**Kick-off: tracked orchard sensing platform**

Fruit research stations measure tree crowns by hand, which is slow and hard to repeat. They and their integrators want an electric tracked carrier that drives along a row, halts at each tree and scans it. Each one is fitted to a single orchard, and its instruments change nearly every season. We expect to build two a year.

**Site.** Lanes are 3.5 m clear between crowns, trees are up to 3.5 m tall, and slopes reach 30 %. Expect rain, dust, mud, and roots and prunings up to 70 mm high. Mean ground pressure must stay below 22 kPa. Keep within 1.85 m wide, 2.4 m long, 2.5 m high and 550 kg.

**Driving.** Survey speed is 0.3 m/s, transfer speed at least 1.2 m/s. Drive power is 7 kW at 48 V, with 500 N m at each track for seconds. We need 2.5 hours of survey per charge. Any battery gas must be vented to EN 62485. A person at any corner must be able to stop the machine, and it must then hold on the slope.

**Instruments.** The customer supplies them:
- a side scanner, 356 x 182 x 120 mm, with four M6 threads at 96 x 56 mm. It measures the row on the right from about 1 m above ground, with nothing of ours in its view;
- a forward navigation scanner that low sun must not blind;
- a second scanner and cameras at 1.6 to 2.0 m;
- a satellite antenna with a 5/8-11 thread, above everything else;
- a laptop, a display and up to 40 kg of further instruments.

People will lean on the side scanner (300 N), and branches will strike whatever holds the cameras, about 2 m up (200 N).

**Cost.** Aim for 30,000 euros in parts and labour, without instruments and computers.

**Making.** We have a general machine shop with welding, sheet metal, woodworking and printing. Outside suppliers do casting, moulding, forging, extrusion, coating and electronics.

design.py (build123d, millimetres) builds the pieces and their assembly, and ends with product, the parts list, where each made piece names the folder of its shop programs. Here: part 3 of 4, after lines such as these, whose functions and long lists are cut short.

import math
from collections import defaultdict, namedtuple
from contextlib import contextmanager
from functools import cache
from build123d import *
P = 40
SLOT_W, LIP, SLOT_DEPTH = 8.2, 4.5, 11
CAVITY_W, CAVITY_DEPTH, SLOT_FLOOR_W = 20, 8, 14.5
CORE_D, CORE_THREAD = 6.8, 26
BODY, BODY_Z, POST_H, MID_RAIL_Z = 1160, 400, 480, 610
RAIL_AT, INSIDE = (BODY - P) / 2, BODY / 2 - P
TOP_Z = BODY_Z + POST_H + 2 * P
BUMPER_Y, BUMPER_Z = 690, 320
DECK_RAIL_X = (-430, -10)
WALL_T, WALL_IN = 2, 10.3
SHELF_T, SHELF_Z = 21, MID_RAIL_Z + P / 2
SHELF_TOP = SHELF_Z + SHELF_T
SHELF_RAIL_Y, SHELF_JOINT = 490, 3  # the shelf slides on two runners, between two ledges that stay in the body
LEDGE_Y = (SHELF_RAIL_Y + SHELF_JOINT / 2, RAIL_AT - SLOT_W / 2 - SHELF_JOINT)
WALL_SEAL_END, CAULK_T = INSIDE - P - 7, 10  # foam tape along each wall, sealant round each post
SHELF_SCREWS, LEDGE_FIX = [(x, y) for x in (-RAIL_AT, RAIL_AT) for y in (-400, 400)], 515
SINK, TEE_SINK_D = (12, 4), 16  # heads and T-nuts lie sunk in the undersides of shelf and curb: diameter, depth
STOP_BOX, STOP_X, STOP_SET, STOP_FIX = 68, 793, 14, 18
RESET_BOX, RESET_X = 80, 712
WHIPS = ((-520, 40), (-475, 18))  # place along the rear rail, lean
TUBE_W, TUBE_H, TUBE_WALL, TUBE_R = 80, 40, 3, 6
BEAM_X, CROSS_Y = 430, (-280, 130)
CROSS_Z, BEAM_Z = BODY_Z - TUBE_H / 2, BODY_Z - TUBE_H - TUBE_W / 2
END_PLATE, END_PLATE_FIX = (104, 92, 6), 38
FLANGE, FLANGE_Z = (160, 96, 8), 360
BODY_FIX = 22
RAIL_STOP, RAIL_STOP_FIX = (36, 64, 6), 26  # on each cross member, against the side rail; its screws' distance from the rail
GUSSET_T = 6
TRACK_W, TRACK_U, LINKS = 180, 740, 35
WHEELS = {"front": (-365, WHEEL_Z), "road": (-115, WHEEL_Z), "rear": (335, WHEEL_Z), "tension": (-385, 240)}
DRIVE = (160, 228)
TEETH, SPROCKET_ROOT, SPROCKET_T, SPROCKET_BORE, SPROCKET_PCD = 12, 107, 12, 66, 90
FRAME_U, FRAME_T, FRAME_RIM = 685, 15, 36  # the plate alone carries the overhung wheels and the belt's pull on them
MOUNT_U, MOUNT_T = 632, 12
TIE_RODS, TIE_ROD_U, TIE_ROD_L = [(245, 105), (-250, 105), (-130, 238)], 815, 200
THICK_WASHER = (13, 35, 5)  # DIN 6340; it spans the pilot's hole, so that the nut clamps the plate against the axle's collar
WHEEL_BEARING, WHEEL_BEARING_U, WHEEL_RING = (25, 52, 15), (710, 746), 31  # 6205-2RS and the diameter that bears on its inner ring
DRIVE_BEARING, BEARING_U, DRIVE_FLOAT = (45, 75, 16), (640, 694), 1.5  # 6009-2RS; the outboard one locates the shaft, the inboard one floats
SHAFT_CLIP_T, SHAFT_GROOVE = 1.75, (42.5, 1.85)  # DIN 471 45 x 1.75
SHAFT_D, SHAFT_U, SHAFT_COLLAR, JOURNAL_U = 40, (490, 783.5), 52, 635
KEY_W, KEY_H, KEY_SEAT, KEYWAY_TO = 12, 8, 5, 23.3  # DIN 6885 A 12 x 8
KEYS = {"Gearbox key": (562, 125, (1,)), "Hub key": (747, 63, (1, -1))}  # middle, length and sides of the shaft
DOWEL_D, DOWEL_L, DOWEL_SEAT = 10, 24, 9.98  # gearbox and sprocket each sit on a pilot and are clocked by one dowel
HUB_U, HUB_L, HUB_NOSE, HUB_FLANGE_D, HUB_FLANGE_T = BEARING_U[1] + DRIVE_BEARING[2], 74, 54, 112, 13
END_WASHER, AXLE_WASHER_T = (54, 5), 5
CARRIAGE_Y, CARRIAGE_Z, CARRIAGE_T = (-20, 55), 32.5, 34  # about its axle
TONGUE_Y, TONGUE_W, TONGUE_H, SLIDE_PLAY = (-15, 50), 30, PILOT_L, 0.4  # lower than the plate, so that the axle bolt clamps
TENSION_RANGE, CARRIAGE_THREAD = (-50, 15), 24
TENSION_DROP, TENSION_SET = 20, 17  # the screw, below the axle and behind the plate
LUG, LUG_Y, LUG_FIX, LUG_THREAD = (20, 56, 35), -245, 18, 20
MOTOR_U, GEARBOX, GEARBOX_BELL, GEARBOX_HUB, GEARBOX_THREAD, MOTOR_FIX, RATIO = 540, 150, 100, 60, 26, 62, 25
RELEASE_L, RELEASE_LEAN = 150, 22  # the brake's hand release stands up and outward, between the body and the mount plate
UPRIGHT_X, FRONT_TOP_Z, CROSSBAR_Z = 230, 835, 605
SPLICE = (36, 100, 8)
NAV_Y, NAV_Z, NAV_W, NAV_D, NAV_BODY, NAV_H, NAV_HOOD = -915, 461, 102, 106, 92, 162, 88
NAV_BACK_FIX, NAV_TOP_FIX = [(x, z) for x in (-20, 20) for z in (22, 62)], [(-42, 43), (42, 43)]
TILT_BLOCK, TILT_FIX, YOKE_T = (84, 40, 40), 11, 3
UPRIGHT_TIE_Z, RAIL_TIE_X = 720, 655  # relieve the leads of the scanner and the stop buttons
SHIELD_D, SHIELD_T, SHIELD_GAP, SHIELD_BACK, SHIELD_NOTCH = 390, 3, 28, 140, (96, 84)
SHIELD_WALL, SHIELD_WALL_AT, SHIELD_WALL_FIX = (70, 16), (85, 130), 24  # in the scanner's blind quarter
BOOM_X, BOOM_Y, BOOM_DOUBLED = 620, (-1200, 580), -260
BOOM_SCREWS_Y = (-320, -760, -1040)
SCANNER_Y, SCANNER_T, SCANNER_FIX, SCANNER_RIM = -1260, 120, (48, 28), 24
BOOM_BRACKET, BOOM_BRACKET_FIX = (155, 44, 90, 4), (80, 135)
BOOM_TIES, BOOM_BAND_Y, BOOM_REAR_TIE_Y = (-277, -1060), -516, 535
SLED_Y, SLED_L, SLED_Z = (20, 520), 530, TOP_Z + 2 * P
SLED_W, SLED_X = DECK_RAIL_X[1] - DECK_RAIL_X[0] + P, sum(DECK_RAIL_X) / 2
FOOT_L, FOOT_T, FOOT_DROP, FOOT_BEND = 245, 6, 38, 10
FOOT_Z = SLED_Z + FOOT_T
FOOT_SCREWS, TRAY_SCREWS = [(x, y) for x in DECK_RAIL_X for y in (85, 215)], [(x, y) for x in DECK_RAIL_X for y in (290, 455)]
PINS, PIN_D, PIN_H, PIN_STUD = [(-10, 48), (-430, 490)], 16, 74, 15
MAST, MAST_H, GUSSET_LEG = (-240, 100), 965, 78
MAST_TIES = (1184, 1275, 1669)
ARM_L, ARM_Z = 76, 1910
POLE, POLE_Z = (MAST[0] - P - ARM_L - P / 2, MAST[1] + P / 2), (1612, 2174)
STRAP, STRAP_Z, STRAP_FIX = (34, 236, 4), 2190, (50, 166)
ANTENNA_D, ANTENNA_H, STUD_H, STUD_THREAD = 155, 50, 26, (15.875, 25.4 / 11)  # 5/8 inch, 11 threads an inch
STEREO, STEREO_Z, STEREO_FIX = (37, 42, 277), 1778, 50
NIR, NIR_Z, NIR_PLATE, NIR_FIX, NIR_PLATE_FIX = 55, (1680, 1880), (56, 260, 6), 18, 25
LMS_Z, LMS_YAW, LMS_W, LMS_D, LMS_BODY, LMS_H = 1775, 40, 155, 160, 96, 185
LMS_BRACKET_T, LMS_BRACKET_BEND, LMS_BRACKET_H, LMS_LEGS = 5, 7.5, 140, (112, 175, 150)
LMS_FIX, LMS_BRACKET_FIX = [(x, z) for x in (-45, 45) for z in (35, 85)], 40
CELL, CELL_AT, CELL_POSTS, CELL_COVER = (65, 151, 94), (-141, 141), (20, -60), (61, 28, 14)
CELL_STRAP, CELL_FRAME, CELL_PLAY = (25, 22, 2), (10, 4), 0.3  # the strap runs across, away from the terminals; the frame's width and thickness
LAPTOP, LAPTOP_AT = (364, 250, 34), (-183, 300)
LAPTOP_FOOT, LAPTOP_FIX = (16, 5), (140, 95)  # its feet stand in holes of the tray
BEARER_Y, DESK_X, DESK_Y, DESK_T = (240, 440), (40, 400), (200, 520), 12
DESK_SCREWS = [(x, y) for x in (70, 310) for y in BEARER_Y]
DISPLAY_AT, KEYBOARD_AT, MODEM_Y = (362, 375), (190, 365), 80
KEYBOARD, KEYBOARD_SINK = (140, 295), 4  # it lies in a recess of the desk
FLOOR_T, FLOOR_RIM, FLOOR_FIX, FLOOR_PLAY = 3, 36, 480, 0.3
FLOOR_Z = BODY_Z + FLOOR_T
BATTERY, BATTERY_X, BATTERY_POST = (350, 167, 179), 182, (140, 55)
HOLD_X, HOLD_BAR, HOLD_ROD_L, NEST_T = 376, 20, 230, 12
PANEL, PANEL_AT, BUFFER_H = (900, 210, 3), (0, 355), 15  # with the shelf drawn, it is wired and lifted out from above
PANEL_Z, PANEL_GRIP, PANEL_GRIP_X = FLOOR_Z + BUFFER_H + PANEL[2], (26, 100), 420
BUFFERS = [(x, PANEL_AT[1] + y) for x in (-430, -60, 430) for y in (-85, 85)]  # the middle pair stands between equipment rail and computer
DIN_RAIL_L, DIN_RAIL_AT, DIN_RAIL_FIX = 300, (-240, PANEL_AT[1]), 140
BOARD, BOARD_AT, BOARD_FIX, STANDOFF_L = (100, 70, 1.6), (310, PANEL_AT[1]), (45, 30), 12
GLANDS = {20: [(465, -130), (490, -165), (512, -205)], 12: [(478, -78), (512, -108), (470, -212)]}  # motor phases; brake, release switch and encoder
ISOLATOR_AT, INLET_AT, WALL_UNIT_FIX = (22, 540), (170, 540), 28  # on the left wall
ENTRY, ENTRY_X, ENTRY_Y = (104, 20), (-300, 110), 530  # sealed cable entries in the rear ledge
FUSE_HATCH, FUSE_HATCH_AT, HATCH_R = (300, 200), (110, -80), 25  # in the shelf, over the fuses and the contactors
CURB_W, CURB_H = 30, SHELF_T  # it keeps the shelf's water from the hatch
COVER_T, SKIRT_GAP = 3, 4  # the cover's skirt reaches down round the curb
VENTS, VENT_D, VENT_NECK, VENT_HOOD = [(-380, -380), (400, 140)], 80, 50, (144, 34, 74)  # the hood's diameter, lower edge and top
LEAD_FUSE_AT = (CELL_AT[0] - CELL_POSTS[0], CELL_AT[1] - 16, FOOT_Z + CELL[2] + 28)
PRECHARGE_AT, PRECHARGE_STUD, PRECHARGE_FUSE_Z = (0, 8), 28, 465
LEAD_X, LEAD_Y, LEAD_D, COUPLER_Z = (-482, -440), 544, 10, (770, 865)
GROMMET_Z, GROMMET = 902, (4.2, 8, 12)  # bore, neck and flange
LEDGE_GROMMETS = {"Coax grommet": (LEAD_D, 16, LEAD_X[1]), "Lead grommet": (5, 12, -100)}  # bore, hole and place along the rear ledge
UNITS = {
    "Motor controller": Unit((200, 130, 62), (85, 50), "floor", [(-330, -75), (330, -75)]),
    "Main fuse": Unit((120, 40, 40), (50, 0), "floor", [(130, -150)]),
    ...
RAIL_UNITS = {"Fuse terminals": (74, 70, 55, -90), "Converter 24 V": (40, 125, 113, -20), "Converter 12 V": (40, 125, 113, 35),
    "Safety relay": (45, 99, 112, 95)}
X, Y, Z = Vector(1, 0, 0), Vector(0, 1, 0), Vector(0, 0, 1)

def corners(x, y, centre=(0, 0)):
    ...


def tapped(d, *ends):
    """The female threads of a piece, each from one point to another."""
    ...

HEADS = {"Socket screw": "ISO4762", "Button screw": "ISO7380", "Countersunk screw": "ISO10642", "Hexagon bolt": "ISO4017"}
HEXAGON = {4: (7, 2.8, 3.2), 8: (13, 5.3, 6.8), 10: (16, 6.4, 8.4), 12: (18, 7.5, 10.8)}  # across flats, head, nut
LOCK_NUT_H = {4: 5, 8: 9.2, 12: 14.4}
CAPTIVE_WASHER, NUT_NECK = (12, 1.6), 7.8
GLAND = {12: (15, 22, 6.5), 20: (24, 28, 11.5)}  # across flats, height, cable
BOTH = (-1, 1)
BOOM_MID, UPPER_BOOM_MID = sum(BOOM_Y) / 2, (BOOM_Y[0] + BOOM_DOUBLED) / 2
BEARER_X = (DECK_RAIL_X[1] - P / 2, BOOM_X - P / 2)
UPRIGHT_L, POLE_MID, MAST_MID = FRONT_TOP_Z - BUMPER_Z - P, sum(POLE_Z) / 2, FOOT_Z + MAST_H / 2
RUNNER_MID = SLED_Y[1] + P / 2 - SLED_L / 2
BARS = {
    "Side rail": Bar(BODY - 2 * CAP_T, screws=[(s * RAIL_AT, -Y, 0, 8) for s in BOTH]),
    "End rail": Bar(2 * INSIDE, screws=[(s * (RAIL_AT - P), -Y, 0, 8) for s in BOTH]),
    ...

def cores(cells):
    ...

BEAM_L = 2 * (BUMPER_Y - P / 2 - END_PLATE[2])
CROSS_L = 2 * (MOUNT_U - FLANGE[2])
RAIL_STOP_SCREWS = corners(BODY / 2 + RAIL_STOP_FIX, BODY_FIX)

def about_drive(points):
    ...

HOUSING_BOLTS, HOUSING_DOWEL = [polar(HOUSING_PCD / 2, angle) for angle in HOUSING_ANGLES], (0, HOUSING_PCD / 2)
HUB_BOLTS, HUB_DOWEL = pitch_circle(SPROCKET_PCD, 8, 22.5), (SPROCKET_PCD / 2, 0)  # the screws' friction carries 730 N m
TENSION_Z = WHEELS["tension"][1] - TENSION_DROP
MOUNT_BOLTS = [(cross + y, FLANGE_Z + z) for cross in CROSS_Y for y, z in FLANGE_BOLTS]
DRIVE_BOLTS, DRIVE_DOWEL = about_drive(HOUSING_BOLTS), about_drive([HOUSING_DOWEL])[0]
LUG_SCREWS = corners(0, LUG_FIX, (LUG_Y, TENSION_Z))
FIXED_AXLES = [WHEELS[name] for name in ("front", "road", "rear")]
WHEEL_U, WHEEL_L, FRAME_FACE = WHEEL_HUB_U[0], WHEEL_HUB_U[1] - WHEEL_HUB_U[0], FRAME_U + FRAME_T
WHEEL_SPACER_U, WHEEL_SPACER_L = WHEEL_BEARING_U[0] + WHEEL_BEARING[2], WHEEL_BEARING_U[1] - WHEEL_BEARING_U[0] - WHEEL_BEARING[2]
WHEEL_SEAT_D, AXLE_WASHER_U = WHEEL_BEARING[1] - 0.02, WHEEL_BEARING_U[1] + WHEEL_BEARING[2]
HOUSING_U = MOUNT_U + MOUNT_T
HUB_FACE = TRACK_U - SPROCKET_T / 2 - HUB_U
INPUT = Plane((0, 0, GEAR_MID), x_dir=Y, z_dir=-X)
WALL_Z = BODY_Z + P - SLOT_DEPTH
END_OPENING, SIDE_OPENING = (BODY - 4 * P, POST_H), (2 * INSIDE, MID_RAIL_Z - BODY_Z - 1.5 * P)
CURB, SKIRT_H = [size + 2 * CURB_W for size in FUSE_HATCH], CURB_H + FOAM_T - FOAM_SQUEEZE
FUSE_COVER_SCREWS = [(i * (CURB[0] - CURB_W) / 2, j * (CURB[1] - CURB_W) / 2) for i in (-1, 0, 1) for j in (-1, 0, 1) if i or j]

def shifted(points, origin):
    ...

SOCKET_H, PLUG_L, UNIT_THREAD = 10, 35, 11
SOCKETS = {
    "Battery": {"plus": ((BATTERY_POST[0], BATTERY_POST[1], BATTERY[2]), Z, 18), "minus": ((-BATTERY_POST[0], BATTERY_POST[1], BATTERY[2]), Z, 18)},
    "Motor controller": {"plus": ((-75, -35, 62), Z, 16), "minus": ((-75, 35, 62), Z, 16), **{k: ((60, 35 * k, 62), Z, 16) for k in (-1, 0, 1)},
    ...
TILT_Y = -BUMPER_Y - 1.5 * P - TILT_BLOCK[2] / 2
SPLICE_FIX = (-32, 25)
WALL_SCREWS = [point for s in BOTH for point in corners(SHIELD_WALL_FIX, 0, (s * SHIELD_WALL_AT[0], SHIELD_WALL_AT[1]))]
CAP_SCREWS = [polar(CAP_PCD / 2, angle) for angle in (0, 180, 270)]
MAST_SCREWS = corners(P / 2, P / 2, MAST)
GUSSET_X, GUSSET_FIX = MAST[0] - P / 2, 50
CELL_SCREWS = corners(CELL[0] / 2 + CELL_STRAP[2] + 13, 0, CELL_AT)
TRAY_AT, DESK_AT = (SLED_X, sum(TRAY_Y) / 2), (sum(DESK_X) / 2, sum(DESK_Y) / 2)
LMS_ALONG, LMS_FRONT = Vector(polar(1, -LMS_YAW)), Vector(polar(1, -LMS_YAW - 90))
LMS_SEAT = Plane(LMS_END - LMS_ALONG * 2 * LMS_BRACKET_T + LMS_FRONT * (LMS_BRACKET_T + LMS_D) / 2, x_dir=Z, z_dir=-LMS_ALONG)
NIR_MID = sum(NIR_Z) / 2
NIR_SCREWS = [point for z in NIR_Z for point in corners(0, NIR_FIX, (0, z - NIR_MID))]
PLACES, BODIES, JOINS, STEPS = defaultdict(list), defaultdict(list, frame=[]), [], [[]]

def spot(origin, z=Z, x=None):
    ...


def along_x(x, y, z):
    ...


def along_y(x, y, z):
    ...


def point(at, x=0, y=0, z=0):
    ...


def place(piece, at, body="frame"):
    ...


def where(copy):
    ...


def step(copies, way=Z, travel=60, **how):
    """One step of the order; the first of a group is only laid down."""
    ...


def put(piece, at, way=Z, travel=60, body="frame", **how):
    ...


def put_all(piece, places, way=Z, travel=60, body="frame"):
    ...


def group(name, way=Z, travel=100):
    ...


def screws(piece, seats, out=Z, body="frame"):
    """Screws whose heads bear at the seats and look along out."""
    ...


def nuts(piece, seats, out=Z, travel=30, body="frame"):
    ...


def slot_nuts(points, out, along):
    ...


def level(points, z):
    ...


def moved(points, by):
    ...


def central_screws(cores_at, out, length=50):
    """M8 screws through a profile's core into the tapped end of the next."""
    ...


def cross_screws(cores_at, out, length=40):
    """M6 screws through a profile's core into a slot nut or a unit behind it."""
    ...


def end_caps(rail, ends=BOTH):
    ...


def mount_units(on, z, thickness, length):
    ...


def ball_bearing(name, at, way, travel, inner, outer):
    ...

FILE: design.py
def weld_centre_frame():
    members = []
    for y in CROSS_Y:
        members.append(place("Cross member", along_x(0, y, CROSS_Z)))
    step(members[:1])
    for s in BOTH:
        with group(f"beam {s:+}", -Z):
            beam = put("Beam", spot((s * BEAM_X, 0, BEAM_Z), Y, Z))
            for end in BOTH:
                JOINS.append([put("End plate", spot((s * BEAM_X, end * BEAM_L / 2, BEAM_Z), end * Y), end * Y), beam, "weld"])
        JOINS.extend([beam, member, "weld"] for member in members)
    step(members[1:])
    for s in BOTH:
        flanges = [put("Module flange", along_x(s * (MOUNT_U - FLANGE[2] / 2) - FLANGE[2] / 2, y, FLANGE_Z), s * X) for y in CROSS_Y]
        JOINS.extend([flange, member, "weld"] for flange, member in zip(flanges, members))
        front = CROSS_Y[0] - TUBE_W / 2
        gusset = put("Gusset", spot((s * CROSS_L / 2, front - GUSSET_T * (s < 0), BODY_Z), -s * Y, s * X), -Y)
        JOINS.extend([gusset, other, "weld"] for other in (members[0], flanges[0]))


def build_floor():
    put("Floor", Pos(0, 0, BODY_Z))
    for d, points in GLANDS.items():
        seats = [(s * u, y) for s in BOTH for u, y in points]
        put_all(f"Gland M{d}", [spot(at, -Z) for at in level(seats, BODY_Z)], -Z, 20)
        nuts(f"Gland nut M{d}", level(seats, FLOOR_Z))
    mount_units("floor", FLOOR_Z, FLOOR_T, 12)
    put_all("Lead fuse", [Pos(at) for at in level(corners(PRECHARGE_STUD, 0, PRECHARGE_AT), PRECHARGE_FUSE_Z)])  # they hang in their leads
    put_all("Buffer", [Pos(at) for at in level(BUFFERS, FLOOR_Z)])
    screws("Button screw M6x8", level(BUFFERS, BODY_Z), -Z)
    with group("power panel"):
        put("Power panel", Pos(*PANEL_AT, PANEL_Z - PANEL[2]))
        mount_units("panel", PANEL_Z, PANEL[2], 10)
        rail = put("Equipment rail", Pos(*DIN_RAIL_AT, PANEL_Z))
        for name, (*_, x) in RAIL_UNITS.items():
            JOINS.append([put(name, Pos(DIN_RAIL_AT[0] + x, DIN_RAIL_AT[1], PANEL_Z + 7.5), Z, 20), rail, "snap"])
        screws("Button screw M4x10", level(corners(DIN_RAIL_FIX, 0, DIN_RAIL_AT), PANEL_Z + 1))
        nuts("Lock nut M4", level(corners(DIN_RAIL_FIX, 0, DIN_RAIL_AT), PANEL_Z - PANEL[2]), -Z)
        posts = corners(*BOARD_FIX, BOARD_AT)
        put_all("Standoff", [Pos(at) for at in level(posts, PANEL_Z)])
        screws("Button screw M3x8", level(posts, PANEL_Z - PANEL[2]), -Z)
        put("Brake board", Pos(*BOARD_AT, PANEL_Z + STANDOFF_L))
        screws("Button screw M3x6", level(posts, PANEL_Z + STANDOFF_L + BOARD[2]))
    screws("Button screw M6x8", level(BUFFERS, PANEL_Z))


def fit_batteries():
    top = FLOOR_Z + BATTERY[2]
    for y, turn in zip(CROSS_Y, (0, 180)):
        rods = corners(HOLD_X, 0, (0, y))
        put("Battery nest", Pos(0, y, FLOOR_Z))
        put_all("Hold-down rod", [Pos(at) for at in level(rods, top + HOLD_BAR + 13)], Z, 80)
        nuts("Lock nut M8", level(rods, BODY_Z - TUBE_WALL), -Z, 50)
        nuts("Nut M8", level(rods, FLOOR_Z + NEST_T), Z, 220)
        put_all("Battery", [Pos(s * BATTERY_X, y, FLOOR_Z) * Rot(0, 0, turn) for s in BOTH], Z, 250)
        put("Hold-down bar", along_x(0, y, top + HOLD_BAR / 2))
        nuts("Lock nut M8", level(rods, top + HOLD_BAR))

def build_body():
    low, top = BODY_Z + P / 2, TOP_Z - P / 2
    for s in BOTH:
        seats = [Vector(s * RAIL_AT, y + d, BODY_Z) for y in CROSS_Y for d in (-BODY_FIX, BODY_FIX)]
        with group(f"side rail {s:+}"):
            rail = put("Side rail", along_y(s * RAIL_AT, 0, low))
            slot_nuts(seats, -Z, Y)
            slot_nuts([(s * INSIDE, y, low) for y in (-FLOOR_FIX, FLOOR_FIX)], -s * X, Y)
            end_caps(rail)
        put_all("Socket screw M6x12", [spot(at, -Z) for at in moved(seats, -Z * TUBE_WALL)], -Z, TUBE_H + 15)
        put_all("Rail stop", [spot((s * BODY / 2, y, BODY_Z), Z, s * X) for y in CROSS_Y])
        screws("Washer screw M6x12", moved(seats, Vector(s * (P / 2 + RAIL_STOP_FIX), 0, RAIL_STOP[2])))
    for end in BOTH:
        with group(f"end frame {end:+}"):
            put("End rail", along_x(0, end * RAIL_AT, low))
            slot_nuts([(x, end * INSIDE, low) for x in (-FLOOR_FIX, FLOOR_FIX)], -end * Y, X)
            for s in BOTH:
                put("Post" if s == end else "Opposite post",
                    Pos(s * (RAIL_AT - P / 2), end * RAIL_AT, BODY_Z + P + POST_H / 2) * Rot(0, 0, 90 + 90 * end))
            central_screws(level(corners(RAIL_AT - P, 0, (0, end * RAIL_AT)), low), -Z)
        central_screws(level(corners(RAIL_AT, 0, (0, end * RAIL_AT)), low), -Z)
    with group("floor", Z, 620):
        build_floor()
    for out, along in ((X, Y), (-X, Y), (Y, X), (-Y, X)):
        screws("Button screw M6x12", [Z * low - out * (INSIDE - FLOOR_PLAY - FLOOR_T) + along * s * FLOOR_FIX for s in BOTH], out)
    fit_batteries()
    inner = RAIL_AT - SLOT_W / 2
    put("Right wall", along_x(-inner - WALL_T, 0, WALL_Z), Z, 520)
    with group("left wall", Z, 520):
        put("Left wall", along_x(inner, 0, WALL_Z))
        step([place("Isolator", along_x(inner, *ISOLATOR_AT)), place("Isolator key", along_x(inner, *ISOLATOR_AT), "isolator key")], -X)
        put("Charging inlet", along_x(inner, *INLET_AT), -X)
        for at in (ISOLATOR_AT, INLET_AT):
            screws("Button screw M4x10", [Vector(inner + WALL_T, *seat) for seat in corners(WALL_UNIT_FIX, 0, at)], X)
    for s in BOTH:
        put("Mid rail", along_y(s * RAIL_AT, 0, MID_RAIL_Z) * Rot(0, 0, 180 * (s < 0)), Z, 350)
        put("Side gasket", spot((s * (RAIL_AT + SLOT_W / 2), 0, BODY_Z + P + SIDE_OPENING[1] / 2), -s * X), in_place="threaded")  # a strip, pushed into the slot all round
    put("Front wall", spot((0, -inner, WALL_Z), -Y), Z, 520)
    sheet = put("Rear wall", spot((0, inner, WALL_Z), Y, -X), Z, 520)
    for x in LEAD_X:
        JOINS.append([put("Grommet", spot((x, inner, GROMMET_Z), Y), Y, 10), sheet, "snap"])
    for end in BOTH:
        central_screws(level(corners(RAIL_AT, 0, (0, end * RAIL_AT)), MID_RAIL_Z), end * Y)
    put_all("Deck rail", [along_x(0, end * SHELF_RAIL_Y, MID_RAIL_Z) for end in BOTH], Z, 350)
    for s in BOTH:
        central_screws(level(corners(0, SHELF_RAIL_Y, (s * RAIL_AT, 0)), MID_RAIL_Z), s * X)
    slot_nuts(level(SHELF_SCREWS + corners(RAIL_AT, LEDGE_FIX), SHELF_Z), Z, Y)
    for end, name in zip(BOTH, ("Front ledge", "Rear ledge")):
        at = Pos(0, 0, SHELF_Z) * Rot(0, 0, 180 * (end < 0))
        with group(name.lower(), -end * Y, 100):
            board = put(name, at)
            JOINS.append([put("Wall seal", at * Pos(0, LEDGE_Y[1], 0), end * Y, 10), board, "glue"])
        for flip in (0, 180):
            caulk = at * Pos(0, 0, SHELF_T - CAULK_T / 2) * Rot(0, flip, 0)
            JOINS.append([put("Corner seal", caulk, in_place="poured"), board, "glue"])
    JOINS.extend([put("Shelf grommet", Pos(x, ENTRY_Y, SHELF_TOP), Z, 30), board, "snap"] for x in ENTRY_X)
    JOINS.extend([put(name, Pos(x, ENTRY_Y, SHELF_TOP), Z, 30), board, "snap"] for name, (*_, x) in LEDGE_GROMMETS.items())
    screws("Button screw M6x30", level(corners(RAIL_AT, LEDGE_FIX), SHELF_TOP))
    for end, name in zip(BOTH, ("Front top rail", "Rear top rail")):
        end_caps(rail := put(name, along_x(0, end * RAIL_AT, top)))
        for s in BOTH:
            JOINS.append([put("Rail tie", spot((s * RAIL_TIE_X, end * RAIL_AT, top), end * X, -end * Y), in_place="tied"), rail, "tie"])
        central_screws([Vector(s * x, end * RAIL_AT, top) for s in BOTH for x in (RAIL_AT, RAIL_AT - P)], Z)
        put("End gasket", spot((0, end * (RAIL_AT + SLOT_W / 2), BODY_Z + P + POST_H / 2), -end * Y), in_place="threaded")  # pushed in likewise
    put("Deck rail", along_y(DECK_RAIL_X[0], 0, top))
    with group("modem rail"):
        put("Modem rail", along_y(DECK_RAIL_X[1], 0, top))
        put("Radio modem", spot((DECK_RAIL_X[1] - P / 2, MODEM_Y, top), -X), -X)
        cross_screws(level(corners(0, STEREO_FIX, (DECK_RAIL_X[1], MODEM_Y)), top), X)
    for end in BOTH:
        central_screws([Vector(x, end * RAIL_AT, top) for x in DECK_RAIL_X], end * Y)


def fit_shelf():
    hatch = Pos(*FUSE_HATCH_AT, SHELF_TOP)
    with group("shelf", -X, BODY + 20):
        shelf = put("Shelf", Pos(0, 0, SHELF_Z))
        mount_units("shelf", SHELF_TOP, SHELF_T - SINK[1], 25)
        JOINS.extend([f"Roof vent-{k + 1}", shelf, "glue"] for k in range(len(VENTS)))  # bedded in sealant
        with group("hatch curb"):
            JOINS.append([curb := put("Hatch curb", hatch), shelf, "glue"])
            JOINS.extend([nut, curb, "press"] for nut in put_all("Tee nut", [hatch * Pos(*at, SINK[1]) for at in FUSE_COVER_SCREWS], -Z, 20))
        JOINS.append([put("Hatch gasket", hatch * Pos(0, 0, CURB_H)), curb, "glue"])
        put("Fuse cover", hatch * Pos(0, 0, SKIRT_H))
        screws("Button screw M4x25", [point(hatch, *at, SKIRT_H + COVER_T) for at in FUSE_COVER_SCREWS])
    screws("Button screw M6x30", level(SHELF_SCREWS, SHELF_TOP))
    for end, name in zip(BOTH, ("Front ledge-1", "Rear ledge-1")):
        JOINS.append([put("Shelf seal", Pos(0, end * SHELF_RAIL_Y, SHELF_TOP) * Rot(0, 0, 180 * (end < 0)), Z, 20), name, "glue"])


TRACKS = {"right": -1, "left": 1}
MODULE = {}  # the copies of each track module that joints, couples and cables name


def build_track_module(side):
    s, mine = TRACKS[side], MODULE.setdefault(side, {})
    out, sprocket, rotor, carriage, screw = s * X, f"{side} sprocket", f"{side} rotor", f"{side} carriage", f"{side} tension screw"

    def on(u, at=DRIVE):
        return spot((s * u, *at), out, Y)

    def flat(u, thickness, at=(0, 0)):
        return along_x(min(s * u, s * (u + thickness)), *at)

    def seats(u, points):
        return [Vector(s * u, *at) for at in points]

    def keys(name):
        u, _, sides = KEYS[name]
        for k in sides:
            put(name, spot((s * u, DRIVE[0] + k * (SHAFT_D / 2 - KEY_SEAT), DRIVE[1]), k * Y, X), k * Y, 12, sprocket)

    mine["plate"] = put("Frame plate", flat(FRAME_U, FRAME_T))
    with group(f"{side} spindle", -out, 110):
        housing = put("Bearing housing", on(HOUSING_U))
        rings = [ball_bearing("Drive bearing", on(BEARING_U[1]), out, 30, sprocket, "frame")]
        JOINS.append([put("Circlip", on(HUB_U), out, 20), housing, "snap"])
        shaft = put("Drive shaft", on(SHAFT_U[0]), -out, 160, sprocket)
        rings.append(ball_bearing("Drive bearing", on(BEARING_U[0]), -out, 180, sprocket, "frame"))
        JOINS.extend([inner, shaft, "press"] for inner, outer in rings)
        JOINS.append([put("Shaft circlip", on(BEARING_U[0] - SHAFT_CLIP_T), -out, 160, sprocket), shaft, "snap"])
    keys("Hub key")
    with group(f"{side} hub", out, 80):
        hub = put("Sprocket hub", on(HUB_U), body=sprocket)
        JOINS.append([put("Dowel", on(HUB_U + HUB_FACE - DOWEL_L / 2) * Pos(*HUB_DOWEL), out, 30, sprocket), hub, "press"])
    # the shaft stands with its bare inboard end on the press's table, so that the 40 kN pass through no bearing
    JOINS.append([hub, shaft, "press"])
    screw_u, lug_front = FRAME_U - TENSION_SET, LUG_Y - LUG[0] / 2
    with group(f"{side} tensioner", -out):
        put("Tension lug", on(FRAME_U, (LUG_Y, TENSION_Z)))
        mine["screw"] = screws("Hexagon bolt M12x130", [(s * screw_u, lug_front + LUG[0], TENSION_Z)], Y, screw)[0]
        for k in range(2):  # jammed together, they are the collar that takes the belt's push
            nuts("Nut M12", [(s * screw_u, lug_front - 0.1 - k * HEXAGON[12][2], TENSION_Z)], -Y, 120, screw)
        mine["carriage"] = put("Carriage", on(FRAME_U + TONGUE_H, WHEELS["tension"]), -Y, 40, carriage)
    screws("Socket screw M8x25", seats(FRAME_FACE, LUG_SCREWS), out)
    for name, at in WHEELS.items():
        wheel, holder = f"{side} {name} wheel", carriage if name == "tension" else "frame"
        with group(wheel, out):
            mine[name] = put("Wheel", on(WHEEL_U, at), body=wheel)
            rings = [ball_bearing("Wheel bearing", on(WHEEL_BEARING_U[0], at), -out, 25, holder, wheel)]
            put("Wheel spacer", on(WHEEL_SPACER_U, at), out, 45, holder)
            rings.append(ball_bearing("Wheel bearing", on(WHEEL_BEARING_U[1], at), out, 25, holder, wheel))
            JOINS.extend([outer, mine[name], "press"] for inner, outer in rings)
            mine[f"{name} axle"] = put("Stub axle", on(FRAME_FACE, at), -out, 60, holder)
        put("Axle washer", on(AXLE_WASHER_U, at), out, 20, holder)
        screws("Hexagon bolt M12x110", seats(AXLE_WASHER_U + AXLE_WASHER_T, [at]), out, holder)
    nuts("Thick washer", seats(FRAME_U, FIXED_AXLES), -out, 40)
    nuts("Lock nut M12", seats(FRAME_U - THICK_WASHER[2], FIXED_AXLES), -out, 40)
    put_all("Tie rod", [on(TIE_ROD_U, at) for at in TIE_RODS], out, 100)
    nuts("Lock nut M12", seats(FRAME_FACE, TIE_RODS), out, 130)
    put_all("Plate spacer", [on(HOUSING_U, at) for at in TIE_RODS], -out, 90)
    mount = put("Mount plate", flat(MOUNT_U, MOUNT_T), -out, 200)
    nuts("Lock nut M12", seats(MOUNT_U, TIE_RODS), -out)
    JOINS.append([put("Dowel", on(HOUSING_U - DOWEL_L, DRIVE_DOWEL), -out, 30), mount, "press"])
    keys("Gearbox key")
    motor_at = spot((s * MOTOR_U, DRIVE[0] - GEARBOX_BELL, DRIVE[1]), -Y, X)
    mine["case"], mine["output"], mine["input"] = step([place("Gearbox", on(MOUNT_U)), place("Gearbox output", on(MOUNT_U), sprocket),
        place("Gearbox input", motor_at, rotor)], -out, 190)
    screws("Socket screw M8x90", seats(FRAME_FACE, DRIVE_BOLTS), out)
    mine["sprocket"] = put("Sprocket", on(HUB_U + HUB_FACE), out, 60, sprocket)
    screws("Socket screw M8x25", seats(HUB_U + HUB_FACE + SPROCKET_T, about_drive(HUB_BOLTS)), out, sprocket)
    put("End washer", on(HUB_U + HUB_L), out, 20, sprocket)
    screws("Hexagon bolt M10x25", seats(HUB_U + HUB_L + END_WASHER[1], [DRIVE]), out, sprocket)
    mine["motor"], mine["rotor"], mine["brake"], mine["encoder"] = step([place("Motor", motor_at), place("Rotor", motor_at, rotor),
        place("Brake", motor_at * Rot(0, 0, -s * RELEASE_LEAN)), place("Encoder", motor_at)], -Y, 60)
    screws("Socket screw M8x25", [point(motor_at, x, y, 12) for x, y in corners(MOTOR_FIX, MOTOR_FIX)], -Y)
    # with the tensioner backed right off, the endless belt is hung on the sprocket and the lower wheels, and levered over the tension wheel last
    mine["track"] = put("Track", along_x(s * TRACK_U, 0, 0), in_place="wound")


def fit_tracks():
    for side, s in TRACKS.items():
        with group(f"{side} track module", s * X, 250):
            build_track_module(side)
        for at in MOUNT_BOLTS:
            screws("Socket screw M12x20", [Vector(s * CROSS_L / 2, *at)], -s * X)


def build_navigation_head():
    at, lower = Pos(0, NAV_Y, NAV_Z), NAV_Z + NAV_BODY
    upper, head = lower + SHIELD_T + SHIELD_GAP, "navigation head"

    def around(points, z):
        return level(shifted(points, (0, -NAV_Y)), z)

    step([place("Navigation scanner", at, head), place("Navigation mirror", at, "navigation mirror"), place("Navigation hood", at, head)])
    for name in ("Right cheek", "Left cheek"):
        put(name, Pos(0, NAV_Y + NAV_D / 2, NAV_Z), Y, body=head)
    screws("Button screw M5x12", [Vector(x, NAV_Y + NAV_D / 2 + YOKE_T, NAV_Z + z) for x, z in NAV_BACK_FIX], Y, head)
    put("Lower shield", Pos(0, NAV_Y, lower), Z, 100, head)
    screws("Button screw M4x12", around(NAV_TOP_FIX, lower + SHIELD_T), Z, head)
    put_all("Shield wall", [Pos(p) for p in around(corners(SHIELD_WALL_AT[0], 0, (0, SHIELD_WALL_AT[1])), lower + SHIELD_T)], body=head)
    with group("upper shield"):
        put("Upper shield", Pos(0, NAV_Y, upper), body=head)
        put("Shield cap", Pos(0, NAV_Y, upper + SHIELD_T), body=head)
        screws("Button screw M4x12", around(CAP_SCREWS, upper), -Z, head)
        nuts("Lock nut M4", around(CAP_SCREWS, upper + SHIELD_T + 3), body=head)
    screws("Socket screw M4x40", around(WALL_SCREWS, upper + SHIELD_T), Z, head)
    nuts("Lock nut M4", around(WALL_SCREWS, lower), -Z, body=head)


def fit_bumpers():
    for end, name in zip(BOTH, ("Front bumper", "Rear bumper")):
        y, back = end * BUMPER_Y, end * (BUMPER_Y - P / 2)
        seats = [Vector(s * BEAM_X + d, back, BUMPER_Z) for s in BOTH for d in (-END_PLATE_FIX, END_PLATE_FIX)]
        with group(name.lower(), end * Y):
            end_caps(put(name, along_x(0, y, BUMPER_Z)))
            slot_nuts(seats, -end * Y, X)
            if end < 0:
                posts, middle = corners(UPRIGHT_X, 0, (0, y)), BUMPER_Z - SPLICE_FIX[0]
                put_all("Upright", [Pos(at) for at in level(posts, (BUMPER_Z + FRONT_TOP_Z) / 2)])
                central_screws(level(posts, BUMPER_Z), -Z)
                end_caps(put("Top crossbar", along_x(0, y, FRONT_TOP_Z)))
                central_screws(level(posts, FRONT_TOP_Z), Z)
                for z, along in zip(SPLICE_FIX, (X, Z)):
                    slot_nuts(moved(level(posts, middle + z), Y * P / 2), Y, along)
                put_all("Splice", [spot((x, back, middle), Y, -X) for x, _ in posts], Y)
                screws("Button screw M6x16", [Vector(x, back + SPLICE[2], middle + z) for x, _ in posts for z in SPLICE_FIX], Y)
        screws("Socket screw M6x16", moved(seats, -end * Y * END_PLATE[2]), -end * Y)
    JOINS.append([put("Upright tie", spot((-UPRIGHT_X, -BUMPER_Y, UPRIGHT_TIE_Z), -Z, Y), in_place="tied"), "Upright-1", "tie"])
    crossings = level(corners(UPRIGHT_X, 0, (0, -BUMPER_Y - P)), CROSSBAR_Z)
    slot_nuts(moved(crossings, Y * P / 2), -Y, Z)
    crossbar = put("Scanner crossbar", along_x(0, -BUMPER_Y - P, CROSSBAR_Z), -Y)
    cross_screws(crossings, -Y)
    end_caps(crossbar)
    seats = level(corners(TILT_FIX, 0, (0, -BUMPER_Y - 1.5 * P)), CROSSBAR_Z)
    slot_nuts(seats, -Y, X)
    put("Tilt block", spot((0, -BUMPER_Y - 1.5 * P, CROSSBAR_Z), -Y), -Y)
    screws("Socket screw M6x50", moved(seats, -Y * TILT_BLOCK[2]), -Y)
    with group("navigation head", -Y):
        build_navigation_head()
    for s in BOTH:
        screws("Button screw M8x16", [(s * (TILT_BLOCK[0] / 2 + YOKE_T), TILT_Y, CROSSBAR_Z)], s * X)


def fit_boom_and_desk():
    low, middle = TOP_Z + P / 2, TOP_Z + P
    crossings = corners(0, RAIL_AT, (BOOM_X, 0))
    slot_nuts(level(crossings, TOP_Z), Z, X)
    boom = put("Boom", along_y(BOOM_X, BOOM_MID, low))
    cross_screws(level(crossings, low), Z)
    doubled = [(BOOM_X, y) for y in BOOM_SCREWS_Y]
    slot_nuts(level(doubled, middle), Z, Y)
    put("Upper boom", along_y(BOOM_X, UPPER_BOOM_MID, low + P))
    cross_screws(level(doubled, low + P), Z)
    seats = {s: [Vector(BOOM_X + s * P / 2, SCANNER_Y + y, middle + k * P / 2) for y in BOOM_BRACKET_FIX for k in BOTH] for s in BOTH}
    for s in BOTH:
        slot_nuts(seats[s], s * X, Y)
    with group("boom scanner", -Y, 160):
        at = spot((BOOM_X, SCANNER_Y, middle), -Y)
        step([place("Boom scanner", at), place("Boom mirror", at, "boom mirror"), place("Boom window", at)])
        put_all("Boom bracket", [spot((BOOM_X + s * P / 2, SCANNER_Y, middle), s * Z, s * X) for s in BOTH], Y)
        screws("Button screw M6x12", [point(at, x, y, -BOOM_BRACKET[3]) for x, y in corners(*SCANNER_FIX)], Y)
    for s in BOTH:
        screws("Button screw M6x12", moved(seats[s], s * X * BOOM_BRACKET[3]), s * X)
    for name, y, z in [("Boom tie", y, middle) for y in BOOM_TIES] + [("Boom band", BOOM_BAND_Y, middle),
            ("Rear boom tie", BOOM_REAR_TIE_Y - 5, low)]:
        JOINS.append([put(name, spot((BOOM_X, y, z), -Y), in_place="tied"), boom, "tie"])
    crossings = [(DECK_RAIL_X[1], y) for y in BEARER_Y]
    slot_nuts(level(crossings, TOP_Z), Z, Y)
    put_all("Desk bearer", [along_x(sum(BEARER_X) / 2, y, low) for y in BEARER_Y])
    cross_screws(level(crossings, low), Z)
    central_screws([Vector(BOOM_X, y, low) for y in BEARER_Y], X)
    slot_nuts(level(DESK_SCREWS, middle), Z, X)
    with group("desk"):
        desk = put("Desk", Pos(*DESK_AT, middle))
        mount_units("desk", middle + DESK_T, DESK_T, 20)
    screws("Button screw M6x20", level(DESK_SCREWS, middle + DESK_T))
    JOINS.append([put("Keyboard", Pos(*KEYBOARD_AT, middle + DESK_T - KEYBOARD_SINK)), desk, "rests"])


def build_camera_pole():
    x, y = POLE
    put("Camera pole", Pos(x, y, POLE_MID))
    put("Stereo camera", spot((x, y - P / 2, STEREO_Z), -Y), -Y)
    cross_screws([Vector(x, y, STEREO_Z + s * STEREO_FIX) for s in BOTH], Y)
    seats = [Vector(x, y + P / 2, NIR_MID + s * NIR_PLATE_FIX) for s in BOTH]
    slot_nuts(seats, Y, Z)
    with group("infrared cameras", Y):
        at = spot((x, y + P / 2, NIR_MID), Y)
        put("Camera plate", at)
        put_all("Infrared camera", [spot((x, y + P / 2 + NIR_PLATE[2], z), Y) for z in NIR_Z], Y)
        screws("Countersunk screw M4x12", [point(at, *seat) for seat in NIR_SCREWS], -Y)
        put_all("Lens", [spot((x - NIR / 2, y + P / 2 + NIR_PLATE[2] + NIR / 2, z), -X) for z in NIR_Z], -X)
    screws("Button screw M6x16", moved(seats, Y * NIR_PLATE[2]), Y)
    seats = [Vector(x, y - P / 2, STRAP_Z - z) for z in STRAP_FIX]
    slot_nuts(seats, -Y, Z)
    with group("antenna", -Y):
        put("Antenna strap", Pos(x, y - P / 2, STRAP_Z))
        put("Antenna stud", Pos(x, y + 2, STRAP_Z + STRAP[2]))
        nuts("Lock nut M8", [(x, y + 2, STRAP_Z)], -Z)
        put("Antenna", Pos(x, y + 2, STRAP_Z + STRAP[2] + STUD_H))
    screws("Button screw M6x12", moved(seats, -Y * STRAP[2]), -Y)


def build_mast():
    put("Mast foot", Pos(SLED_X, 0, SLED_Z))
    mast = put("Mast", Pos(*MAST, MAST_MID))
    JOINS.append([put("Mast cap", Pos(*MAST, FOOT_Z + MAST_H), Z, 15), mast, "press"])
    screws("Socket screw M8x25", level(MAST_SCREWS, SLED_Z), -Z)
    back = Vector(GUSSET_X, MAST[1] + P, FOOT_Z)
    slot_nuts([back + Z * GUSSET_FIX], Y, Z)
    put("Mast gusset", Pos(back), Y)
    screws("Button screw M6x16", [back + Vector(0, 6, GUSSET_FIX)], Y)
    screws("Button screw M6x12", [back + Vector(0, GUSSET_FIX, 6)])
    mount_units("foot", FOOT_Z, FOOT_T, 12)
    put("Battery frame", Pos(*CELL_AT, FOOT_Z))
    cell = put("Sensor battery", Pos(*CELL_AT, FOOT_Z))
    JOINS.append([put("Terminal cover", Pos(CELL_AT[0], CELL_AT[1] + CELL_POSTS[1], FOOT_Z + CELL[2]), Z, 20), cell, "press"])
    put("Battery strap", Pos(*CELL_AT, FOOT_Z), Z, 120)
    screws("Button screw M6x12", level(CELL_SCREWS, FOOT_Z + CELL_FRAME[1] + CELL_STRAP[2]))
    seats = [Vector(MAST[0] - P, y, z) for y, z in corners(P / 2, LMS_BRACKET_FIX, (MAST[1], LMS_Z))]
    slot_nuts(seats, -X, Z)
    with group("mast scanner", -X):
        edge = Pos(MAST[0] - P, MAST[1] - P, LMS_Z)
        at = edge * LMS_SEAT.location
        put("Scanner bracket", edge)
        step([place("Mast scanner", at), place("Mast mirror", at, "mast mirror"), place("Mast hood", at)], -LMS_ALONG, 60)
        screws("Button screw M6x12", [point(at, x, LMS_D / 2 + LMS_BRACKET_T, z) for x, z in LMS_FIX], -LMS_FRONT)
    screws("Button screw M6x12", moved(seats, -X * LMS_BRACKET_T), -X)
    put("Camera arm", along_x(MAST[0] - P - ARM_L / 2, POLE[1], ARM_Z), -X)
    central_screws([Vector(MAST[0] + P / 2, POLE[1], ARM_Z + s * P / 2) for s in BOTH], X, 90)
    with group("camera pole", -X):
        build_camera_pole()
    central_screws([Vector(*POLE, ARM_Z + s * P / 2) for s in BOTH], -X)
    for z in MAST_TIES:
        JOINS.append([put("Mast tie", spot((*MAST, z), Z, -X), in_place="tied"), mast, "tie"])


def fit_sled():
    crossings = [(x, y) for x in DECK_RAIL_X for y in SLED_Y]
    slot_nuts(level(crossings, TOP_Z), Z, Y)
    put_all("Sled bar", [along_x(SLED_X, y, TOP_Z + P / 2) for y in SLED_Y])
    put_all("Sled runner", [along_y(x, RUNNER_MID, SLED_Z - P / 2) for x in DECK_RAIL_X])
    cross_screws(level(crossings, SLED_Z - P / 2), Z, 80)
    slot_nuts(level(FOOT_SCREWS + TRAY_SCREWS + PINS, SLED_Z), Z, Y)
    with group("mast"):
        build_mast()
    tray = put("Laptop tray", Pos(*TRAY_AT, SLED_Z))
    screws("Button screw M6x16", level(FOOT_SCREWS, FOOT_Z))
    screws("Countersunk screw M6x16", level(TRAY_SCREWS, FOOT_Z))
    put_all("Sled pin", [Pos(at) for at in level(PINS, FOOT_Z)])
    JOINS.append([put("Laptop", Pos(*LAPTOP_AT, FOOT_Z - LAPTOP_FOOT[1]), Z, 100), tray, "rests"])


def fit_stops_and_whips():
    for k, (x, y) in enumerate(corners(STOP_X, RAIL_AT), 1):
        at = Pos(x, y, TOP_Z) * Rot(0, 0, 180 * (y > 0))
        top = at * Pos(0, STOP_SET, 0)
        step([place("Stop box", at), place("Stop lid", top), place("Stop collar", top), place("Stop button", top, f"stop button {k}")])
        cross_screws(level(corners(STOP_FIX, 0, (x, y)), TOP_Z - P / 2), -Z)
    at = Pos(RESET_X, -RAIL_AT, TOP_Z)
    step([place("Reset box", at), place("Reset lid", at * Pos(0, STOP_SET, 0)), place("Reset button", at * Pos(0, STOP_SET, 0), "reset button")])
    cross_screws(level(corners(STOP_FIX, 0, (RESET_X, -RAIL_AT)), TOP_Z - P / 2), -Z)
    for x, lean in WHIPS:
        seat = Vector(x, BODY / 2, TOP_Z - P / 2)
        slot_nuts([seat], Y, X)
        put("Whip antenna", spot(seat, Y, -X) * Rot(0, 0, -lean), Y)
        screws("Button screw M6x25", [seat + Y * 16], Y)
    step([place("Lead coupler", Pos(x, LEAD_Y, z)) for x in LEAD_X for z in COUPLER_Z], -Y)
    put("Lead fuse", spot(LEAD_FUSE_AT, Y))  # like the couplers, it hangs in its lead


with group("centre frame"):
    weld_centre_frame()
build_body()
fit_tracks()
fit_bumpers()
fit_boom_and_desk()
fit_sled()
fit_stops_and_whips()
fit_shelf()


# ---------------------------------------------------------------- what each piece is

ALU, SHEET, STEEL = "aluminium 6061-T6", "aluminium 5052-H32", "mild steel S235"
BRIGHT, BLACK, ZINC, WHITE = "aluminium", "black paint", "zinc steel", "#e6e4d8 plastic"
MADE = {
    **{name: ("aluminium 6063-T6", "anodised aluminium") for name in BARS},
    **{name: (STEEL, BLACK) for name in ("Beam", "Cross member", "End plate", "Gusset", "Hold-down bar")},
    **{name: ("structural steel S355", BLACK) for name in ("Module flange", "Frame plate", "Mount plate")},
    "Sprocket": ("wear steel 450 HB", BLACK),  # the link bars press its teeth with up to 1600 MPa
    "Mast foot": ("structural steel S355", BLACK),
    **{name: (STEEL, ZINC) for name in ("Carriage", "Tension lug", "End washer", "Axle washer", "Antenna strap")},
    **{name: ("steel C45", ZINC) for name in ("Stub axle", "Wheel spacer", "Sled pin", "Antenna stud")},
    "Drive shaft": ("alloy steel 42CrMo4", ZINC),
    "Sprocket hub": ("alloy steel 42CrMo4", BLACK),
    **{name: (ALU, BRIGHT) for name in ("Wheel", "Camera plate", "Laptop tray")},
    **{name: (ALU, "black anodised aluminium") for name in ("Bearing housing", "Plate spacer", "Tilt block", "Splice")},
    **{name: (SHEET, BRIGHT) for name in ("Front wall", "Rear wall", "Right wall", "Left wall", "Floor", "Power panel", "Boom bracket")},
    **{name: (SHEET, "black anodised aluminium") for name in ("Right cheek", "Left cheek", "Scanner bracket", "Battery strap", "Battery frame",
        "Fuse cover")},
    **{name: (SHEET, "#e6e4d8 paint") for name in ("Lower shield", "Upper shield")},
    **{name: ("PA12", WHITE) for name in ("Shield wall", "Shield cap")},
    **{name: ("plywood", "#4a3028 paint") for name in ("Shelf", "Front ledge", "Rear ledge")},
    "Desk": ("plywood", "#e6e4d8 paint"),
    "Battery nest": ("plywood", "plywood"),
    "Brake board": ("FR4", "green"),
    "Hatch curb": ("plywood", "#4a3028 paint"),
    "Rail stop": (ALU, BRIGHT),
}


def blind(d, depth, points, plane=Plane.XY):
    """Threads that run from the plane along its normal."""
    return tapped(d, *[(plane.from_local_coords((*at, 0)), plane.from_local_coords((*at, depth))) for at in points])


def male(d, pitch, start, end):
    return [{"male": True, "d": d, "pitch": pitch, "from": [0, 0, start], "to": [0, 0, end]}]


def bought(name, finish, material, grams, threads=(), **more):
    return {"bought": name, "finish": finish, "material": material, "grams": grams, **({"threads": threads} if threads else {}), **more}


def bought_unit(piece, name, finish, material, grams):
    return {piece: bought(name, finish, material, grams, blind(4, UNIT_THREAD, corners(*UNITS[piece].fix)))}


THREADS = {
    **{name: [t for end in bar.tapped_ends for t in blind(8, -end * CORE_THREAD, cores(bar.cells), Plane.XY.offset(end * bar.length / 2))]
        for name, bar in BARS.items()},
    "Carriage": blind(12, -CARRIAGE_THREAD, corners(TENSION_DROP, 0, (0, -TONGUE_H - TENSION_SET)), Plane.YZ.offset(CARRIAGE_Y[1])) + blind(12,
        -CARRIAGE_T, [(0, 0)], Plane.XY.offset(-TONGUE_H)),
    "Cross member": blind(6, -TUBE_WALL, RAIL_STOP_SCREWS, Plane.ZX.offset(TUBE_H / 2)),
    "Sled pin": male(6, 1, -2.5, -PIN_STUD),
    "Antenna stud": male(8, 1.25, -2.5, -16) + male(*STUD_THREAD, STUD_H + 4, STUD_H + 18),
}
MOTOR_NAME = ("brushless motor 48 V 3.5 kW 3000 rpm, with spring-applied brake 16 N m 24 V 20 W, latching hand release with two monitoring contacts,"
    " and sine-cosine encoder")
GEARBOX_NAME = "bevel planetary gearbox 25:1, 300 N m rated, 600 N m peak, oil-filled, hollow output 40"
NAV_NAME, LMS_NAME, BOOM_NAME = (f"{scanner}, with the motor that spins its mirror"
    for scanner in ("laser scanner LMS111 24 V 10 W", "laser scanner LMS511 24 V 22 W", "four-layer laser scanner Alasca XT 12 V 20 W"))
ISOLATOR_NAME = "battery isolator switch 48 V 400 A"
CHARGER_NAME = "DC UPS module 12 V 40 W with on/off knob: it charges a lead battery at 1.5 A and 13.8 V, and sheds the load at 11 V"
STOP_NAME = "emergency stop switch in its box, 40 mm latching head, 2 NC, 24 V"
RESET_NAME = "reset push button in its box, 22 mm, spring return, 1 NO, 24 V"
BOUGHT = {
    "Slot nut": bought("hammer nut M6, slot 8, with turn stop", ZINC, "steel", 3, blind(6, CAVITY_DEPTH - 0.7, [(0, 0)], Plane.XY.offset(0.1 - CAVITY_DEPTH))),
    "Tee nut": bought("pronged T-nut M4 x 8", ZINC, "steel", 2, blind(4, 9.2, [(0, 0)], Plane.XY.offset(-1.2))),
    "End cap": bought("profile end cap 40 x 40", "black plastic", "PA6-GF30", 5),
    "Mast cap": bought("profile end cap 80 x 80", "black plastic", "PA6-GF30", 25),

    **{f"Washer screw M6x{n}": bought(f"socket screw M6x{n} with captive washer, ISO 10644", ZINC, "steel", 4 + n // 5,
        male(6, 1, 0, CAPTIVE_WASHER[1] - n)) for n in (12, 40, 80)},
    "Thick washer": bought("hardened washer DIN 6340 13 x 35 x 5", ZINC, "steel", 32),
    **{f"Nut M{d}": {"bought": f"ISO4032 M{d}", "finish": ZINC} for d in (8, 12)},
    **{f"Lock nut M{d}": {"bought": f"ISO10511 M{d}", "finish": ZINC} for d in LOCK_NUT_H},
    "Tie rod": {"bought": f"ROD M12x{TIE_ROD_L}", "finish": ZINC},
    "Hold-down rod": {"bought": f"ROD M8x{HOLD_ROD_L}", "finish": ZINC},
    **{f"Wheel bearing {ring} ring": bought("sealed ball bearing 6205-2RS 25 x 52 x 15", "steel", "bearing steel 100Cr6", grams)
        for ring, grams in (("inner", 38), ("outer", 90))},
    **{f"Drive bearing {ring} ring": bought("sealed ball bearing 6009-2RS 45 x 75 x 16", "steel", "bearing steel 100Cr6", grams)
        for ring, grams in (("inner", 85), ("outer", 160))},
    "Circlip": bought("circlip DIN 472 75 x 2.5", "blackened steel", "spring steel", 19, flexible=True),
    "Shaft circlip": bought("circlip DIN 471 45 x 1.75", "blackened steel", "spring steel", 7, flexible=True),
    "Dowel": {"bought": f"ISO2338 {DOWEL_D}x{DOWEL_L}"},
    **{name: bought(f"parallel key DIN 6885 A {KEY_W} x {KEY_H} x {length}", "steel", "steel C45", round(0.73 * length))
        for name, (_, length, _) in KEYS.items()},
    "Track": bought("rubber track belt 180 x 60 x 35, with steel cords and forged link bars", "#262626 rubber", "rubber NR", 14000),
    "Gearbox": bought(GEARBOX_NAME, BLACK, "aluminium", 9500,
        blind(8, -GEARBOX_THREAD, HOUSING_BOLTS) + blind(8, -14, corners(MOTOR_FIX, MOTOR_FIX), INPUT.offset(GEARBOX_BELL))),
    "Gearbox output": bought(GEARBOX_NAME, "steel", "steel", 1900),
    "Gearbox input": bought(GEARBOX_NAME, "steel", "steel", 400),
    "Motor": bought(MOTOR_NAME, BLACK, "aluminium", 7500),
    "Rotor": bought(MOTOR_NAME, "steel", "steel", 3500),
    "Brake": bought(MOTOR_NAME, BLACK, "steel", 2300),
    "Encoder": bought(MOTOR_NAME, BLACK, "aluminium", 200),
    **{f"Gland M{d}": bought(f"cable gland M{d} x 1.5", "black plastic", "PA6", d, male(d, 1.5, 0, -10)) for d in GLAND},
    **{f"Gland nut M{d}": bought(f"gland lock nut M{d} x 1.5", "black plastic", "PA6", d // 5, [{**blind(d, 5, [(0, 0)])[0], "pitch": 1.5}])
        for d in GLAND},
    "Buffer": bought("rubber buffer 25 x 15, M6 both ends", "black rubber", "rubber NR", 18,
        blind(6, 6, [(0, 0)]) + blind(6, -6, [(0, 0)], Plane.XY.offset(BUFFER_H))),
    "Standoff": bought("spacer pillar M3 x 12, tapped through", "brass", "brass", 2, blind(3, STANDOFF_L, [(0, 0)])),
    "Equipment rail": bought("top-hat rail 35 x 7.5, EN 60715", ZINC, "steel", 105),
    "End gasket": bought("wall gasket strip for slot 8, long", "black rubber", "rubber EPDM", 120),
    "Side gasket": bought("wall gasket strip for slot 8, short", "black rubber", "rubber EPDM", 100),
    "Grommet": bought("cable grommet 4 x 8 x 2", "black rubber", "rubber EPDM", 1),
    "Shelf grommet": bought("split cable entry 104 x 20, seven sealing inserts for 4 to 6 mm, IP54", "black rubber", "rubber EPDM", 60),
    "Coax grommet": bought("sealing cable grommet 10 x 16 x 21", "black rubber", "rubber EPDM", 5),
    "Lead grommet": bought("sealing cable grommet 5 x 12 x 21", "black rubber", "rubber EPDM", 3),
    "Shelf seal": bought("sealing lip 20 x 2, self-adhesive", "black rubber", "rubber EPDM", 55),
    "Wall seal": bought("closed-cell foam tape 15 x 4.5, self-adhesive", "black rubber", "foam", 10),
    "Corner seal": bought("polyurethane sealant", "black rubber", "rubber", 5),
    "Hatch gasket": bought("closed-cell foam gasket 5 thick, self-adhesive", "black rubber", "foam", 20),
    "Battery": bought("sealed lead battery 12 V 80 Ah", "#3c3f42 plastic", "ABS", 25500),
    **bought_unit("Motor controller", "brushless motor controller 48 V 200 A, CAN", BRIGHT, "aluminium", 2200),
    **bought_unit("Main fuse", "slow fuse 250 A 80 V in its covered holder", "black plastic", "PA6-GF30", 200),
    **bought_unit("Branch fuse", "fuse 40 A 58 V in its covered holder", "black plastic", "PA6-GF30", 50),
    **bought_unit("Contactor", "sealed contactor 48 V 500 A with mirror contact, coil 24 V 10 W", "black plastic", "PA6-GF30", 650),
    **bought_unit("Precharge resistor", "resistor 470 ohm 25 W, metal-clad", "gold", "aluminium", 40),
    **bought_unit("Return bar", "bus bar 400 A, five studs, covered", "black plastic", "PA6-GF30", 250),
    **bought_unit("Computer", "fanless navigation computer 12 V 40 W with CAN and WLAN", "dark grey paint", "aluminium", 2500),
    **bought_unit("Network switch", "gigabit PoE network switch 12 V 30 W", "#1c1c1e paint", "steel", 1000),
    **bought_unit("Scanner box", "scanner processing unit 12 V 30 W", "#8d9092 paint", "aluminium", 2200),
    **bought_unit("Satellite receiver", "RTK satellite receiver 12 V 5 W", "#e0b820 plastic", "PC", 600),
    **bought_unit("Shelf handle", "bow handle 52, M4", "chrome", "stainless steel 304", 60),
    **bought_unit("Roof vent", "mushroom vent 80 with insect screen, 25 cm2 free", "black plastic", "ASA", 240),
    **bought_unit("Display", "display 10 inch 12 V 8 W on its ball mount", "#4a4a4c plastic", "ABS", 1300),
    **bought_unit("Inertial unit", "inertial measuring unit 5 V 0.5 W", "#f0a818 paint", "aluminium", 70),
    **bought_unit("Camera hub", "powered FireWire hub 12 V 6 W", "#1c1c1e paint", "aluminium", 90),
    **bought_unit("Battery charger", CHARGER_NAME, "#1c1c1e paint", "aluminium", 400),
    "Charger knob": bought(CHARGER_NAME, "black plastic", "PA6", 3),
    "Fuse terminals": bought("block of fused rail terminals 60 V 16 A", "#9aa0a6 plastic", "PA6 V0", 260),
    "Converter 24 V": bought("isolated DC converter 48 V to 24 V 240 W", "#74787c paint", "aluminium", 750),
    "Converter 12 V": bought("isolated DC converter 48 V to 12 V 240 W", "#74787c paint", "aluminium", 750),
    "Safety relay": bought("two-channel safety relay 24 V 2 W, monitored reset, feedback loop, suppressed outputs", "#e0b820 plastic", "PC V0", 300),
    "Isolator": bought(ISOLATOR_NAME, "black plastic", "PA6-GF30", 280, blind(4, -UNIT_THREAD, corners(WALL_UNIT_FIX, 0))),
    "Isolator key": bought(ISOLATOR_NAME, "#c0281e plastic", "PA6-GF30", 20),
    "Charging inlet": bought("charging socket 48 V 30 A with cap", "black plastic", "PA6-GF30", 150,
        blind(4, -UNIT_THREAD, corners(WALL_UNIT_FIX, 0))),
    "Radio modem": bought("radio modem 12 V 3 W", "#e09a3c paint", "aluminium", 450, blind(6, 12, corners(STEREO_FIX, 0))),
    "Whip antenna": bought("whip antenna with foot", "black plastic", "ABS", 50),
    "Lead fuse": bought("in-line holder with fuse 5 A 58 V", "black plastic", "PA6", 6),
    "Lead coupler": bought("coaxial cable coupler, type N", "chrome", "brass", 35),
    "Stop box": bought(STOP_NAME, "#c9cbc8 plastic", "PC", 110, blind(6, 12, corners(STOP_FIX, 0))),
    "Stop lid": bought(STOP_NAME, "#f0c814 plastic", "PC", 50),
    "Stop collar": bought(STOP_NAME, "black plastic", "PA6", 20),
    "Stop button": bought(STOP_NAME, "#e0281e plastic", "PA6", 15),
    "Reset box": bought(RESET_NAME, "#c9cbc8 plastic", "PC", 110, blind(6, 12, corners(STOP_FIX, 0))),
    "Reset lid": bought(RESET_NAME, "#3c3f42 plastic", "PC", 50),
    "Reset button": bought(RESET_NAME, "#2858b8 plastic", "PA6", 6),
    "Navigation scanner": bought(NAV_NAME, "#c4c4b4 paint", "aluminium", 900,
        blind(5, 11, NAV_BACK_FIX, Plane.XZ.offset(-NAV_D / 2)) + blind(4, -UNIT_THREAD, NAV_TOP_FIX, Plane.XY.offset(NAV_BODY))),
    "Navigation hood": bought(NAV_NAME, "black plastic", "PC", 80),
    "Navigation mirror": bought(NAV_NAME, "chrome", "aluminium", 120),
    "Mast scanner": bought(LMS_NAME, "#dcdcd0 paint", "aluminium", 3250, blind(6, 11, LMS_FIX, Plane.XZ.offset(-LMS_D / 2))),
    "Mast hood": bought(LMS_NAME, "black plastic", "PC", 150),
    "Mast mirror": bought(LMS_NAME, "chrome", "aluminium", 300),
    "Boom scanner": bought(BOOM_NAME, "#2e2e30 plastic", "ABS", 2800, blind(6, 11, corners(*SCANNER_FIX))),
    "Boom window": bought(BOOM_NAME, "black plastic", "PC", 250),
    "Boom mirror": bought(BOOM_NAME, "chrome", "aluminium", 300),
    "Stereo camera": bought("stereo camera Bumblebee XB3 12 V 4 W", "#d0902a paint", "aluminium", 505, blind(6, 12, corners(0, STEREO_FIX))),
    "Infrared camera": bought("near-infrared camera, gigabit Ethernet with PoE, 4 W", "#dcdcd8 paint", "aluminium", 210,
        blind(4, 8, corners(0, NIR_FIX)) + [{**blind(25.4, 6, [(0, NIR / 2)], Plane.YZ.offset(-NIR / 2))[0], "pitch": 0.794}]),
    "Lens": bought("C-mount lens 70 degrees with 800 nm filter", BLACK, "aluminium", 90, male(25.4, 0.794, 0, -4)),
    "Antenna": bought("satellite survey antenna, 5/8-11 thread", "#b4b4a8 plastic", "ASA", 450,
        [{**blind(STUD_THREAD[0], 22, [(0, 0)])[0], "pitch": STUD_THREAD[1]}]),
    "Mast gusset": bought("profile angle bracket 80 x 80", BRIGHT, "aluminium A380", 150),
    "Sensor battery": bought("sealed lead battery 12 V 7 Ah", "#b8babc plastic", "ABS", 2300),
    "Terminal cover": bought("insulating terminal cover for a 7 Ah battery", "black plastic", "TPE", 20),
    "Laptop": bought("laptop computer 15 inch", "#161618 plastic", "PC-ABS", 2700),
    "Keyboard": bought("cordless keyboard", WHITE, "ABS", 450),
    **{name: bought("cable tie 8 wide", finish, "PA6", 5, flexible=True)
        for name, finish in (("Boom tie", "#e8503c plastic"), ("Rear boom tie", "#e8503c plastic"), ("Boom band", "grey plastic"),
        ("Mast tie", "black plastic"), ("Rail tie", "#c8c8c4 plastic"), ("Upright tie", "#c8c8c4 plastic"))},
}
PIECES = {
    **{name: {"folder": name.lower().replace(" ", "_").replace("-", "_"), "material": material, "finish": finish,
        **({"threads": THREADS[name]} if THREADS.get(name) else {})} for name, (material, finish) in MADE.items()},
    **{name: {"bought": f"{HEADS[kind]} {size}", "finish": ZINC} for name in PLACES for kind, _, size in [name.rpartition(" ")] if kind in HEADS},
    **BOUGHT,
}


# ---------------------------------------------------------------- wiring
# 48 V, 162 A rated, 324 A for seconds, 250 A slow fuse, 70 mm2: four 12 V 80 Ah batteries in series, main fuse, isolator, two contactors
#   in series, two 200 A controllers, and back by the return bar. The two 6 mm2 branches have a 40 A fuse at the stud that they leave: the
#   charging inlet (30 A), ahead of the isolator, and the converters behind it. The precharge resistor bridges the second contactor only,
#   with a 5 A fuse at each stud.
#   Each controller feeds its motor by three 25 mm2 cores (70 A rated, 140 A peak) and reads its encoder; the computer's CAN lead also feeds its logic.
# 24 V, 10 A, from its converter by the fuse terminals: navigation scanner, mast scanner, safety relay.
# Safe 24 V, 2.5 A, from two outputs of the safety relay: the first contactor's coil; and the brake board, whose outputs the computer switches:
#   two brakes and the second contactor's coil, each with a 33 V clamp that lets it drop at once.
#   Both channels of the four stop buttons and of the two brakes' release switches run in series at the relay; any button opens both contactors
#   and lets the brakes fall in, and a release that is latched keeps the contactors open. Only the reset button sets the relay again, and only
#   while both channels are closed and the mirror contacts of both contactors show them open; the computer just reads it.
# 12 V, 20 A, from its converter by the fuse terminals: computer, scanner box with boom scanner, PoE switch (which feeds the
#   infrared cameras), satellite receiver (which feeds the radio modem), battery charger; 175 W in all.
# Buffered 12 V, 1.5 A, from the battery charger: display, and the FireWire hub that feeds the stereo camera. While the isolator is on, the charger
#   feeds them and fills the 7 Ah sensor battery, which has a 5 A fuse in its lead; after that the battery feeds them until the charger's knob is
#   turned off or it has sunk to 11 V. The laptop runs on its own cell and feeds the inertial unit.

Port = namedtuple("Port", "at way")
RED, DARK, GREY, ORANGE, YELLOW, TEAL = "#b42018 rubber", "black rubber", "grey rubber", "#f07820 rubber", "#f0b028 rubber", "#28a8a8 rubber"
LOOSE = 400  # bend radius of a lead that hangs free
MAINS, PHASE = 16, 11  # over the insulation of 70 and 25 mm2
ON_SHELF, OVERHEAD = SHELF_TOP + 4, TOP_Z - P - 4
RELEASE_LAYER, LOW, MIDDLE, HIGH = 597, 607, 615, 623  # layers between the batteries and the shelf


def port(copy, name=0):
    foot, way, _ = SOCKETS[copy.rpartition("-")[0]][name]
    at = where(copy)
    return Port(point(at, *(Vector(foot) + way * SOCKET_H)), (point(at, *way) - at.position).normalized())


def post(battery, pole, way):
    """A cable lug leaves a battery's post sideways."""
    return Port(port(f"Battery-{battery}", pole).at - Z + way * 9, way)
